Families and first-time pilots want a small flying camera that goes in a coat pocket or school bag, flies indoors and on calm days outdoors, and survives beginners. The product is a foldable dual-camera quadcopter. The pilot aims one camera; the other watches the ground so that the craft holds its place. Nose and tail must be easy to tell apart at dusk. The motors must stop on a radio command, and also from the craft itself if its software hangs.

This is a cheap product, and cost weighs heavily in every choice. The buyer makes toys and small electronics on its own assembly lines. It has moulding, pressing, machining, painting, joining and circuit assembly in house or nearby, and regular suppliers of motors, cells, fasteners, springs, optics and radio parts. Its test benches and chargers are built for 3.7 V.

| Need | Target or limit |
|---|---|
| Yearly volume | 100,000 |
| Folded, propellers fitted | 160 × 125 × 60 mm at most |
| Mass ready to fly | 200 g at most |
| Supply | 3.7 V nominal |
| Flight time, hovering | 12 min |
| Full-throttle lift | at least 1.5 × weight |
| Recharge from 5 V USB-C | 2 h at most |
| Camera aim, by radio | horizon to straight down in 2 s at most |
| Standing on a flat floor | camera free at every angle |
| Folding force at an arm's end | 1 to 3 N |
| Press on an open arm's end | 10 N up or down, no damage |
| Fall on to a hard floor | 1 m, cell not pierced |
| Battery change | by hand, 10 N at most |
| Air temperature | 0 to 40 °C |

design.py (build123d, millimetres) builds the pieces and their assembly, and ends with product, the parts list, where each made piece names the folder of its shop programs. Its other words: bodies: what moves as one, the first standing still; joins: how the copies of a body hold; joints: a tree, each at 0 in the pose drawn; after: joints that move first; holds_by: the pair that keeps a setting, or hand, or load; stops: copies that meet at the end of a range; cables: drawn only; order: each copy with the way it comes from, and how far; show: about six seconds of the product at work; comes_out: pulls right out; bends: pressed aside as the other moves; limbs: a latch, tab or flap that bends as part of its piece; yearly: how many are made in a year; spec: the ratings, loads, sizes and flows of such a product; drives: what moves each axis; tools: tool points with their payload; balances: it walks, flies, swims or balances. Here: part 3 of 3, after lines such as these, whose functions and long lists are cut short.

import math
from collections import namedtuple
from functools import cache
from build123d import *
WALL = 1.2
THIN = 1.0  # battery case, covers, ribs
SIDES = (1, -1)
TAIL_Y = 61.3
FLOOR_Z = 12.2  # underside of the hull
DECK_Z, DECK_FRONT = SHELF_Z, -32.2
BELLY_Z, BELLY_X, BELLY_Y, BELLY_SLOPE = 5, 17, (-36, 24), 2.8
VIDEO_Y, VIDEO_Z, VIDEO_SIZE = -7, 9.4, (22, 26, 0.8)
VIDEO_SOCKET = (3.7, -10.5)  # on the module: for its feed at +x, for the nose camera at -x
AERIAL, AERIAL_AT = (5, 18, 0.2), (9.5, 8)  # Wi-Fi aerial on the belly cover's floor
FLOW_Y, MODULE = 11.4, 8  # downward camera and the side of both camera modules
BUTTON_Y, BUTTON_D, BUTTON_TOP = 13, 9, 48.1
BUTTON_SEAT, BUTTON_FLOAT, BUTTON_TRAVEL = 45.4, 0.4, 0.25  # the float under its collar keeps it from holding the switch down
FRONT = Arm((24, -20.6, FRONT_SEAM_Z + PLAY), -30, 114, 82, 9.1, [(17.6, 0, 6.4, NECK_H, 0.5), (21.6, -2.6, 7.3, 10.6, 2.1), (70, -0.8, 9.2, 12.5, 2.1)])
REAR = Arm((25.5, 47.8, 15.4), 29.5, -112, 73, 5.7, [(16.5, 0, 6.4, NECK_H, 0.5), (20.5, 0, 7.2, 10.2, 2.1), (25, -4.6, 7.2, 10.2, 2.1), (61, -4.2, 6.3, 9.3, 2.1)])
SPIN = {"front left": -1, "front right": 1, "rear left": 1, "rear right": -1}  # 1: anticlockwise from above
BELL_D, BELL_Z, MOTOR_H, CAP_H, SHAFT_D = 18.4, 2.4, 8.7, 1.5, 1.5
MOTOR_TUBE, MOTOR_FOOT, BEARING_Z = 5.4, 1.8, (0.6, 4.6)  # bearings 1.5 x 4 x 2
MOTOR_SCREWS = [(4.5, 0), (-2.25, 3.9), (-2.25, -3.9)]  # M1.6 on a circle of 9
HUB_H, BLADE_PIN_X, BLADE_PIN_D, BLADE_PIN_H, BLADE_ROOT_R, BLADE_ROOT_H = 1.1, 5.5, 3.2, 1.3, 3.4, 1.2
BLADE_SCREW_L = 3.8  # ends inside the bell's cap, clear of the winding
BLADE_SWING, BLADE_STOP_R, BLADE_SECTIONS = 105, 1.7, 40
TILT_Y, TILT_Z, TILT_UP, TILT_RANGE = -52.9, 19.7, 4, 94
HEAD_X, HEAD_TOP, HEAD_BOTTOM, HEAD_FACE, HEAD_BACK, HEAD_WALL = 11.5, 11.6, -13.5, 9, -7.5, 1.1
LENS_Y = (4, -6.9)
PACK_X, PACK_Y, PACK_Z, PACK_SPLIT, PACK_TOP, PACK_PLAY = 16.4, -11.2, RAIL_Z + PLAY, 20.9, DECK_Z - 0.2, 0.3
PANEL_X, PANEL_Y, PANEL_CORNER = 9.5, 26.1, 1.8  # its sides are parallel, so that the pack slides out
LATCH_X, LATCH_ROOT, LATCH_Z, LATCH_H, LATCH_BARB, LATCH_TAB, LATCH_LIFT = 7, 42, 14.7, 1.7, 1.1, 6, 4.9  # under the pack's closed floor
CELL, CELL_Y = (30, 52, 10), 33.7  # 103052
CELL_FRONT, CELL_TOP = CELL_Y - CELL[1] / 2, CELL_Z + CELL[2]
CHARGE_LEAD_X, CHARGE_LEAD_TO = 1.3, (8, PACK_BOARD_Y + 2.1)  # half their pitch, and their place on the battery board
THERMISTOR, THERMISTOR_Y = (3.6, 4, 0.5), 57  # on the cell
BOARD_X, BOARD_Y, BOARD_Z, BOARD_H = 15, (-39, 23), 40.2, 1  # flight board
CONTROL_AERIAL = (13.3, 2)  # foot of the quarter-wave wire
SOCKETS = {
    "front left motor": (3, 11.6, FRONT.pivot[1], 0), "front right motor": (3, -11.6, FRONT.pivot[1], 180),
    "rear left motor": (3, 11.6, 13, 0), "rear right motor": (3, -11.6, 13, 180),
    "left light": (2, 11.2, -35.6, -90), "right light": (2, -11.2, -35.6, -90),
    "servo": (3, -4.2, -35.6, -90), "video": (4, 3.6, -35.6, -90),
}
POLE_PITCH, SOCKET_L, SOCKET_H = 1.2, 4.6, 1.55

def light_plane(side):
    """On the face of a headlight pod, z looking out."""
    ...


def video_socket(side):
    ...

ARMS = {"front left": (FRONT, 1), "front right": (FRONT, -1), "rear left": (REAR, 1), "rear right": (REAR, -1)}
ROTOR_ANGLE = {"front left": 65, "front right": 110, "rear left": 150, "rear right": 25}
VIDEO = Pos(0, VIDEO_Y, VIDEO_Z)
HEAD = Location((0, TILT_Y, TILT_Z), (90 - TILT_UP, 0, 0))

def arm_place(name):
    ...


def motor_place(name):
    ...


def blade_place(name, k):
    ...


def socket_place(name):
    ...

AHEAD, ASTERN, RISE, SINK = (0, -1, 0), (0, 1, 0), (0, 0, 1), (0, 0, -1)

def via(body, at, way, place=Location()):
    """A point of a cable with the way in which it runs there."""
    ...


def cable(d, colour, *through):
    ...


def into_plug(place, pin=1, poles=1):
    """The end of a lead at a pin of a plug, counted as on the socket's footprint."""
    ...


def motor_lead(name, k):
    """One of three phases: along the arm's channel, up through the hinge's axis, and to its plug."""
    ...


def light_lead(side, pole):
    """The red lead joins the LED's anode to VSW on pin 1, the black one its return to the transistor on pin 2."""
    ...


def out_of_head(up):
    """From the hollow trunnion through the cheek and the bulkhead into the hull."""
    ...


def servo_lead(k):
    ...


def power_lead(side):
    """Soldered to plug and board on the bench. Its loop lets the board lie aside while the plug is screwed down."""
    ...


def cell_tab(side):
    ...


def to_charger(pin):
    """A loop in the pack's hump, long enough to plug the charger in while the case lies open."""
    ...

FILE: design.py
def charge_lead(pin):
    """Round the end of the crash wall, then along the upper corner of the case, clear of the cell's face."""
    x, y = CHARGE_LEAD_TO
    side, lag = 1 if pin == 1 else -1, pin - 1
    lane, high = CELL[0] / 2 - 0.15 - 0.25 * lag, PACK_TOP - THIN - 1.15 + 0.7 * lag
    way = [((x + side * CHARGE_LEAD_X, y, PACK_SPLIT), RISE), ((x + 3.5, y - 0.8, high - 3.5), (1, 0, 0.4)), ((lane - 0.3, y + 3, high - 1), (0, 1, 0.4)), ((lane, CELL_FRONT, high), ASTERN),
           ((lane, PANEL_Y - 1 - lag, high), ASTERN), ((lane - 2, PANEL_Y + 2.5 - lag, CELL_TOP + 0.55), (-1, 0.6, 0)), ((PANEL_X - 1, PANEL_Y + 3.5 - lag, CELL_TOP + 0.6), (-1, 0, 0))]
    return cable(0.7, "red" if pin == 1 else "black", *(via("battery", *point) for point in way), *to_charger(pin))


def thermistor_lead(pin):
    x, z = (pin - 3.5) * POLE_PITCH, CELL_TOP + THERMISTOR[2] / 2
    way = [((x, THERMISTOR_Y - THERMISTOR[1] / 2, z), AHEAD), ((x, PANEL_Y + 7, z), AHEAD), ((x, PANEL_Y + 4.5, z + 1.5), RISE)]
    return cable(0.3, "black", *(via("battery", *point) for point in way), *to_charger(pin))

# Supply: one 3.7 V 1800 mAh 25C cell -> protection switch (opens at 29 A, 18 A at the least) and 20 A fuse on the battery board -> blade connector (20 A) -> two 18 AWG leads -> VBAT on the flight board.
#   VBAT, 3.0 to 4.2 V, 7 A hovering, 15 A peak: four three-phase bridges and their controllers. Each reads a 15 milliohm shunt, ends every pulse at 3.6 A
#   (2.9 A rms in a phase and its 3 A contact; 1.8 A hovering), and opens its bridge when the rotor is blocked.
#   VSW, behind the power button's latch, 0.8 A: video module with both cameras, tilt servo, headlights, regulator.
#   +3V3, 0.1 A, from the regulator: processor, 2.4 GHz receiver, inertial sensor, barometer.
#   USB-C 5 V, 1.4 A, in the pack's tail: charger board -> four-pole plug, shared with the thermistor on the cell -> two 28 AWG leads, 1.5 A -> 3 A fuse on the battery board, outside its main fuse and switch.
# Motors: each bridge -> its three-pole plug -> three 28 AWG leads through the hollow hinge. They are sensorless and have no brake.
# Tilt servo: processor -> three-pole plug -> three leads through the hollow trunnion.
# Nose camera -> coax bundle through the same trunnion, flow camera -> ribbon; both to the video module, which a four-core cable feeds.
#   Bundle and cable hang out of the floor's port on their loops, and are plugged in before the belly cover goes on.
# Headlights: a transistor on the flight board -> two-pole plugs -> LED and resistor on each light board.
# Stop: the power button pulls the four bridge controllers into reset through a diode, which opens the bridges whatever the processor does; they arm again only at zero throttle.
#   The radio's stop command ends the throttle pulses, and pulling the battery isolates everything.
CABLES = [
    *[motor_lead(name, k) for name in ARMS for k in (-1, 0, 1)],
    *[light_lead(side, pole) for side in SIDES for pole in SIDES],
    *[power_lead(side) for side in SIDES],
    *[cell_tab(side) for side in SIDES],
    *[charge_lead(pin) for pin in (1, 2)],
    *[thermistor_lead(pin) for pin in (3, 4)],
    cable(1, "black", via("camera head", (-MODULE / 2, LENS_Y[0] + 3.4, 4.2), (-1, 0, 0), HEAD), via("camera head", (-7, LENS_Y[0] + 0.3, 2.2), (0, -1, -0.6), HEAD), via("camera head", (-10.2, 0.75, 0), (-1, 0, 0), HEAD),
          *out_of_head(0.75), via("body", (-12, -30.5, TILT_Z + 0.75), (1, 0, 0)), via("body", (0, -33.5, 20), (1, 0, 0)), via("body", (8, -30, 19.5), ASTERN), via("body", (2, -26.5, 19.5), (-1, 0, 0)),
          via("body", (-VIDEO_SOCKET[0], -24.5, FLOOR_Z + 2.5), SINK), into_plug(VIDEO * video_socket(-1))),
    *[servo_lead(k) for k in (-1, 0, 1)],
    cable(1.1, "grey", via("body", (SOCKET_L / 2, 0, 0.95), (1, 0, 0), socket_place("video")), via("body", (SOCKETS["video"][1], -42.2, 38.5), SINK), via("body", (3.5, -34.6, 33.6), (0, 0.5, -1)), via("body", (9, -31, 26), (1, 0, -0.3)),
          via("body", (15, -30.5, 20.5), SINK), via("body", (9.5, -27.5, 17), (-1, 0.3, 0)), via("body", (VIDEO_SOCKET[0], -24.5, FLOOR_Z + 1.8), SINK), into_plug(VIDEO * video_socket(1))),
    cable(0.2, "orange", via("body", (0, FLOW_Y - MODULE / 2, VIDEO_Z + 1), AHEAD), via("body", (0, VIDEO_Y + 12.5, VIDEO_Z + 1), AHEAD)),
    cable(0.6, "white", via("body", (*CONTROL_AERIAL, BOARD_Z), SINK), via("body", (CONTROL_AERIAL[0], CONTROL_AERIAL[1] - 4, BOARD_Z - 4), AHEAD), via("body", (CONTROL_AERIAL[0] + 1, -24, DECK_Z + WALL + 0.3), AHEAD)),  # control aerial
    cable(0.6, "grey", via("body", (7, VIDEO_Y + 7, VIDEO_Z + 1.7), ASTERN), via("body", (AERIAL_AT[0], VIDEO_Y + 15, VIDEO_Z + 1.2), (0, 1, -0.3)), via("body", (AERIAL_AT[0], AERIAL_AT[1] + 6, BELLY_Z + HEAD_WALL + AERIAL[2]), (0, 1, -1))),  # Wi-Fi aerial
]

# ================================================================ product
GREY, BLACK = "#c8c8c8 plastic", "#161616 plastic"
MOTOR = "brushless outrunner motor 1503, 4300 KV, shaft 1.5, 3.7 V 5 A"
SERVO = "hobby servo 1.7 g, 13.6 x 6.2 x 13.5, 3.7 V, 0.015 N m"
VIDEO_PLUGS = ["Camera plug-1", "Four-pole plug-3"]
SWITCH = "tactile switch 4.2 x 3.2 x 2.5, surface mount, 1.6 N"


def made(name, material="ABS", finish=GREY, **more):
    return {name: {"folder": name.lower().replace(" ", "_"), "material": material, "finish": finish, **more}}


def bought(name, sold_as, material, finish, grams, **more):
    return {name: {"bought": sold_as, "material": material, "finish": finish, "grams": grams, **more}}


def thread(male, d, pitch, x, y, z0, z1):
    return {"male": male, "d": d, "pitch": pitch, "from": [x, y, z0], "to": [x, y, z1]}


def copies(piece, *numbers):
    return [f"{piece}-{n}" for n in numbers]


def group(piece, n, each):
    """The copies of a piece that belong to arm n, if each arm has so many."""
    return copies(piece, *range((n - 1) * each + 1, n * each + 1))


def socket_copy(name, kind):
    poles = SOCKETS[name][0]
    number = [other for other in SOCKETS if SOCKETS[other][0] == poles].index(name) + 1
    return f"{('Two', 'Three', 'Four')[poles - 2]}-pole {kind}-{number}"


def blades(name):
    hand = [other for other in ARMS if SPIN[other] == SPIN[name]]
    return group("Anticlockwise blade" if SPIN[name] > 0 else "Clockwise blade", hand.index(name) + 1, 2)


def stowed(*names):
    """Joint values that lay both blades of each rotor back along its arm."""
    values = {}
    for name in names:
        arm, side = ARMS[name]
        heading = arm.heading + 180 + math.copysign(15, arm.fold)
        heading = heading if side > 0 else 180 - heading
        values |= {f"{name} rotor": SPIN[name] * (heading - 90 - ROTOR_ANGLE[name]) % 360, f"{name} blade 1": 85, f"{name} blade 2": -85}
    return values


def folded(end):
    return {f"{name} fold": abs(arm.fold) for name, (arm, _) in ARMS.items() if end in name}


def put(what, way=None, travel=20, **more):
    return {"put": [what] if isinstance(what, str) else what, **({"from": list(way), "travel": travel} if way else {}), **more}


def head_way(*way):
    return (HEAD * Pos(*way)).position - HEAD.position


# A motor gives 2.2 mN m per ampere, less 0.9 of friction. It hovers at 8,100 rpm with 3.8 mN m and 2.1 A;
# at its limit of 3.6 A it turns 10,700 rpm and more, and the four rotors lift 1.75 times the weight.
bodies, joints, stops, drives, bends, arm_steps, blade_steps = {}, [], [], [], [], [], []
for n, (name, (arm, side)) in enumerate(ARMS.items(), 1):
    link, cover, spring = f"{name.capitalize()} arm-1", f"{name.split()[0].capitalize()} arm cover-{2 - n % 2}", f"Detent spring-{n}"
    behind = name.replace("front", "rear")
    stator_side = [f"Motor {part}-{n}" for part in ("base", "stator", "winding")] + group("Motor bearing", n, 2)
    rotor_side = [f"Motor {part}-{n}" for part in ("shaft", "bell", "magnet ring", "cap")]
    cover_fixings = group("Cover screw", n, 2) + (group("Foot screw", n - 2, 2) if arm is REAR else [])
    bodies[f"{name} arm"] = [link, cover, *stator_side, *group("Motor screw", n, 3), *cover_fixings]
    bodies[f"{name} rotor"] = [*rotor_side, f"Propeller hub-{n}", *group("Blade screw", n, 2)]
    joints.append({"name": f"{name} fold", "type": "hinge", "on": "body", "moves": f"{name} arm", "at": list(arm_place(name).position), "axis": [0, 0, side * math.copysign(1, arm.fold)], "range": [0, abs(arm.fold)],
                   "holds_by": [spring, link], "lifted": True, "after": stowed(name) | (stowed(behind) | folded(behind) if arm is FRONT else {})})  # folded in the hand, the rear arm of each side first
    joints.append({"name": f"{name} rotor", "type": "hinge", "on": f"{name} arm", "moves": f"{name} rotor", "at": list(motor_place(name).position), "axis": [0, 0, SPIN[name]]})
    for k, blade in enumerate(blades(name)):
        bodies[f"{name} blade {k + 1}"] = [blade]
        joints.append({"name": f"{name} blade {k + 1}", "type": "hinge", "on": f"{name} rotor", "moves": f"{name} blade {k + 1}", "at": list(blade_place(name, k).position), "axis": [0, 0, 1], "range": [-BLADE_SWING, BLADE_SWING], "holds_by": "load"})  # flung out by the spin, folded by hand
        stops += [{"joint": f"{name} blade {k + 1}", "at": way * BLADE_SWING, "between": [blade, f"Propeller hub-{n}"]} for way in SIDES]
    stops += [{"joint": f"{name} fold", "at": at, "between": [link, "Top shell-1"]} for at in (0, abs(arm.fold))]
    drives.append({"joint": f"{name} rotor", "by": [f"Motor stator-{n}", f"Motor magnet ring-{n}"], "rated": 0.0055, "peak": 0.007, "speed": 64000})
    bends.append([spring, link])
    arm_steps.append({"group": name, "steps": [put(link), put(stator_side + rotor_side, RISE), put(group("Motor screw", n, 3), SINK), put(cover, SINK), put(cover_fixings, SINK)]})
    blade_steps += [put(f"Propeller hub-{n}", RISE), put(blades(name), RISE), put(group("Blade screw", n, 2), RISE)]

product = {
    "name": "Folding camera quadcopter",
    "yearly": 100000,
    "pieces": {
        **made("Hull"), **made("Top shell"), **made("Nose band"), **made("Belly cover"), **made("Deck"), **made("Power button"),
        **made("Headlight lens", "PC", "white plastic"),  # an opal grade that lets the light through
        **made("Front left arm"), **made("Front right arm"), **made("Rear left arm"), **made("Rear right arm"), **made("Front arm cover"), **made("Rear arm cover"),
        **made("Detent spring", "acetal (POM)", "white plastic", flexible=True),
        **made("Propeller hub", "PA6-GF30", BLACK),
        **made("Anticlockwise blade", "PA6", "clear"), **made("Clockwise blade", "PA6", "clear"),  # undyed nylon, which fills their thin edges
        **made("Camera front", finish=BLACK), **made("Camera rear", finish=BLACK), **made("Drive cheek", finish=BLACK), **made("Cable cheek", finish=BLACK),
        **made("Lens frame", finish="#e4e4e6 paint"), **made("Upper window", "acrylic", "#202024 plastic"), **made("Lower window", "acrylic", "#202024 plastic"),  # the windows are smoked, and the camera sees through
        **made("Battery top"), **made("Battery bottom", set=True), **made("Cell pad", "foam", "black foam"), **made("Crash pad", "foam", "black foam"), **made("Screw pad", "foam", "black foam"), **made("Barometer foam", "foam", "black foam"),
        **made("Flight board", "FR4", "green"), **made("Battery board", "FR4", "green"), **made("Charger board", "FR4", "green"), **made("Light board", "FR4", "green"),
        **bought("Wave washer", "wave spring washer 6.4 x 8.4 x 0.12, three waves", "spring steel", "steel", 0.03, flexible=True),
        **bought("Motor base", MOTOR, "aluminium 6061-T6", "black anodised", 0.7, threads=[thread(False, 1.6, 0.35, x, y, 0, MOTOR_FOOT) for x, y in MOTOR_SCREWS]),
        **bought("Motor stator", MOTOR, "electrical steel M270-35A", "steel", 1.6),
        **bought("Motor winding", MOTOR, "copper", "copper", 1.3),
        **bought("Motor bearing", MOTOR, "bearing steel 100Cr6", "steel", 0.12),
        **bought("Motor shaft", MOTOR, "stainless steel 420", "steel", 0.15),
        **bought("Motor bell", MOTOR, "steel DC01", "chrome", 1.6),
        **bought("Motor magnet ring", MOTOR, "neodymium", "nickel", 1.0),
        **bought("Motor cap", MOTOR, "aluminium 6061-T6", "black anodised", 0.6, threads=[thread(False, 1.4, 0.3, side * BLADE_PIN_X, 0, MOTOR_H, MOTOR_H - CAP_H) for side in SIDES]),
        **bought("Tilt servo case", SERVO, "ABS", BLACK, 1.6), **bought("Tilt servo output", SERVO, "acetal (POM)", "white plastic", 0.1),
        **bought("Nose camera", "camera module 720p, 8 x 8, 2.8 V, with coax bundle", "glass and plastic", BLACK, 0.5),
        **bought("Flow camera", "optical flow camera module, 8 x 8, 2.8 V, with ribbon", "glass and plastic", BLACK, 0.5),
        **bought("Video module", "Wi-Fi video module 22 x 26, two camera inputs, 3.7 V 1.2 W", "FR4", "#1d3f8a plastic", 3),
        **bought("Camera plug", "micro-coax plug, 16 poles, top entry", "PA6", BLACK, 0.05),
        **bought("Video aerial", "self-adhesive 2.4 GHz aerial 5 x 18 with coax lead", "copper", BLACK, 0.1),
        **bought("Cell", "lithium polymer pouch cell 103052, 3.7 V, 1800 mAh, 25C", "lithium polymer", "aluminium", 34),
        **bought("Cell thermistor", "film NTC thermistor 100k, 3.6 x 4 x 0.5, with two leads", "plastic", "#b8742a plastic", 0.02),
        **bought("Power socket", "battery blade socket, 2 poles, 20 A, with 0.5 lead-in", "PA6 and brass", BLACK, 0.7),
        **bought("Power plug", "battery blade plug, 2 poles, 20 A, with ears", "PA6 and brass", BLACK, 0.9),
        **bought("Power switch base", SWITCH, "PA6", "steel", 0.05), **bought("Power switch plunger", SWITCH, "PA6", BLACK, 0.01),
        **{name: entry for poles, word in enumerate(("Two", "Three", "Four"), 2) for kind in ("socket", "plug")
           for name, entry in bought(f"{word}-pole {kind}", f"Pico-EZmate {kind}, {poles} poles, 1.2 mm, 3 A", "PA6", "white plastic" if kind == "plug" else BLACK, 0.02 * poles).items()},
        **{f"{use} screw": {"bought": "TAPPING 1.7x6"} for use in ("Shell", "Cheek", "Nose")},
        **{f"{use} screw": {"bought": "TAPPING 1.7x5"} for use in ("Belly", "Deck", "Plug")},
        **{f"{use} screw": {"bought": "TAPPING 1.4x4"} for use in ("Board", "Cover", "Video", "Charger", "Skirt")},
        **{f"{use} screw": {"bought": "TAPPING 1.4x5"} for use in ("Camera", "Foot")},
        "Motor screw": {"bought": "ISO7045 M1.6x3"},  # bought with a locking patch, which the standard's name doesn't say
        **bought("Blade screw", f"wafer head screw M1.4 x {BLADE_SCREW_L}, head 5.6, cross recess, with locking patch", "steel", "blackened steel", 0.1, threads=[thread(True, 1.4, 0.3, 0, 0, 0, -BLADE_SCREW_L)]),
    },
    "bodies": {
        "body": ["Hull-1"],
        **bodies,
        "camera head": ["Camera front-1", "Camera rear-1", "Lens frame-1", "Upper window-1", "Lower window-1", "Nose camera-1", "Tilt servo case-1", *copies("Camera screw", 1, 2)],
        "battery": ["Battery bottom-1", "Battery top-1", "Cell-1", "Cell thermistor-1", "Cell pad-1", "Battery board-1", "Power socket-1", "Charger board-1", "Four-pole socket-2", "Four-pole plug-2",
                    *copies("Charger screw", 1, 2), *copies("Screw pad", 1, 2), *copies("Crash pad", 1, 2)],
        "button": ["Power button-1", "Power switch plunger-1"],  # they move as one but for the button's float
    },
    "joins": [
        *[[f"Headlight lens-{n}", other, "glue"] for n in (1, 2) for other in ("Nose band-1", f"Light board-{n}")],
        *[[piece, "Camera front-1", "glue"] for piece in ("Lens frame-1", "Upper window-1", "Lower window-1", "Nose camera-1")],
        ["Flow camera-1", "Belly cover-1", "glue"], ["Video aerial-1", "Belly cover-1", "glue"], ["Barometer foam-1", "Flight board-1", "glue"],
        ["Battery top-1", "Battery bottom-1", "weld"],  # ultrasonic, which sets the lower half's energy director flat
        ["Tilt servo output-1", "Drive cheek-1", "press"],
        ["Cell pad-1", "Battery bottom-1", "glue"], *[["Cell-1", taped, "glue"] for taped in ("Cell pad-1", "Cell thermistor-1", *copies("Screw pad", 1, 2), *copies("Crash pad", 1, 2))],  # adhesive tape
        ["Power button-1", "Power switch plunger-1", "rests"],
        ["Power socket-1", "Battery board-1", "solder"], ["Power switch base-1", "Flight board-1", "solder"],
        *[[socket_copy(name, "socket"), "Flight board-1", "solder"] for name in SOCKETS],
        *[[socket_copy(name, "plug"), socket_copy(name, "socket"), "snap"] for name in SOCKETS],
        ["Four-pole socket-2", "Charger board-1", "solder"], ["Four-pole plug-2", "Four-pole socket-2", "snap"],
        *[[plugged, "Video module-1", "snap"] for plugged in VIDEO_PLUGS],
    ],
    "joints": [
        *joints,
        {"name": "camera tilt", "type": "hinge", "on": "body", "moves": "camera head", "at": [0, TILT_Y, TILT_Z], "axis": [1, 0, 0], "range": [0, TILT_RANGE]},
        {"name": "battery", "type": "slide", "on": "body", "moves": "battery", "at": [0, TAIL_Y, PACK_SPLIT], "axis": [0, 1, 0], "range": [0, 74], "comes_out": True, "after": {"battery latch": LATCH_LIFT}},
        {"name": "button", "type": "slide", "on": "body", "moves": "button", "at": [0, BUTTON_Y, BUTTON_SEAT], "axis": [0, 0, -1], "range": [0, BUTTON_TRAVEL], "holds_by": ["Power switch plunger-1", "Power switch base-1"]},
    ],
    "limbs": [{"name": "battery latch", "of": "Battery bottom-1", "box": [[-LATCH_X - 0.5, LATCH_ROOT + 0.5, LATCH_Z - 2], [LATCH_X + 0.5, TAIL_Y + LATCH_TAB + 1, PACK_Z - 1]], "at": [0, LATCH_ROOT, LATCH_Z + LATCH_H / 2], "axis": [1, 0, 0], "range": [0, LATCH_LIFT]}],
    "stops": stops + [
        {"joint": "battery", "at": 0, "between": ["Power socket-1", "Power plug-1"]},
        *[{"joint": "button", "at": at, "between": ["Power switch plunger-1", "Power switch base-1"]} for at in (0, BUTTON_TRAVEL)],
    ],
    "bends": bends,
    "drives": drives + [{"joint": "camera tilt", "by": ["Tilt servo case-1", "Tilt servo output-1"], "rated": 0.005, "peak": 0.015, "speed": 60}],
    "tools": [{"on": "Camera front-1", "at": list((HEAD * Pos(0, LENS_Y[0], HEAD_FACE)).position), "payload_kg": 0}],
    "balances": True,
    "cables": CABLES,
    "order": [
        put("Hull-1"),
        {"group": "nose", "steps": [put("Nose band-1"), *[put(f"{piece}-{n}", path=[list(light_plane(side).z_dir * -2), [0, 20, 0]]) for n, side in enumerate(SIDES, 1) for piece in ("Headlight lens", "Light board")]]},
        put("@nose", AHEAD), put(copies("Nose screw", 1, 2), ASTERN, 8),
        {"group": "camera", "steps": [
            put("Camera front-1"), put("Lens frame-1", head_way(0, 0, 1)), put(["Upper window-1", "Lower window-1"], head_way(0, 0, 1)),
            put("Nose camera-1", head_way(0, 0, -1)), put(["Tilt servo case-1", "Tilt servo output-1"], head_way(0, 0, -1)),
            put("Camera rear-1", head_way(0, 0, -1)), put(copies("Camera screw", 1, 2), head_way(0, 0, -1)),
            put("Drive cheek-1", (1, 0, 0)), put("Cable cheek-1", (-1, 0, 0))]},
        put("@camera", AHEAD, 30), put(copies("Cheek screw", 1, 2), AHEAD, 25),
        put("Deck-1", RISE, 30), put(copies("Deck screw", 1, 2), RISE), put(copies("Skirt screw", 1, 2), SINK),
        put(copies("Wave washer", 1, 2, 3, 4), RISE, 30), *arm_steps, *[put(f"@{name}", RISE, 55) for name in ARMS],
        put(copies("Detent spring", 1, 2, 3, 4), RISE, 30),
        {"group": "flight board", "steps": [put("Flight board-1"), put([socket_copy(name, "socket") for name in SOCKETS], RISE), put(["Power switch base-1", "Power switch plunger-1"], RISE), put("Barometer foam-1", RISE)]},
        put("Power plug-1", RISE, 30), put(copies("Plug screw", 1, 2), RISE, 30),  # it hangs on the flight board's leads
        put("@flight board", RISE), put(copies("Board screw", 1, 2, 3, 4), RISE), put([socket_copy(name, "plug") for name in SOCKETS], RISE),
        {"group": "belly", "steps": [put("Belly cover-1"), put(["Flow camera-1", "Video aerial-1"], RISE), put("Video module-1", RISE), put(copies("Video screw", 1, 2), RISE), put(VIDEO_PLUGS, RISE)]},
        put("@belly", SINK), put(copies("Belly screw", 1, 2), SINK),
        {"group": "top", "steps": [put("Top shell-1"), put("Power button-1", SINK, 40)]},
        put("@top", RISE, 45), put(copies("Shell screw", 1, 2, 3, 4), SINK, 35),
        {"group": "charger", "steps": [put("Charger board-1"), put("Four-pole socket-2", SINK)]},
        {"group": "pack top", "steps": [put("Battery top-1"), put("@charger", path=[[0, -1.4, 0], [0, 0, -25]]), put(copies("Charger screw", 1, 2), SINK), put("Four-pole plug-2", SINK)]},
        {"group": "pack", "steps": [put("Battery bottom-1"), put("Cell pad-1", RISE), put("Battery board-1", RISE), put("Power socket-1", RISE), put("Cell-1", RISE),
                                    put(["Cell thermistor-1", *copies("Screw pad", 1, 2), *copies("Crash pad", 1, 2)], RISE), put("@pack top", RISE)]},
        put("@pack", ASTERN, 77),
        *blade_steps,
    ],
    "show": [
        {"light": True, "move": {"button": BUTTON_TRAVEL}, "seconds": 0.2},
        {"move": {"button": 0, "camera tilt": TILT_RANGE, **{f"{name} rotor": 1080 for name in ARMS}}, "seconds": 1.8, "steady": True},
        {"move": {"camera tilt": 0, **{f"{name} rotor": 1800 + stowed(name)[f"{name} rotor"] for name in ARMS}}, "seconds": 1.6, "steady": True},
        {"move": {joint: value for joint, value in stowed(*ARMS).items() if "blade" in joint}, "seconds": 0.6},
        {"move": folded("rear"), "seconds": 1},
        {"move": folded("front"), "seconds": 1},
    ],
    "spec": {"grams": 162, "volts": 3.7, "run_hours": 0.2},
}
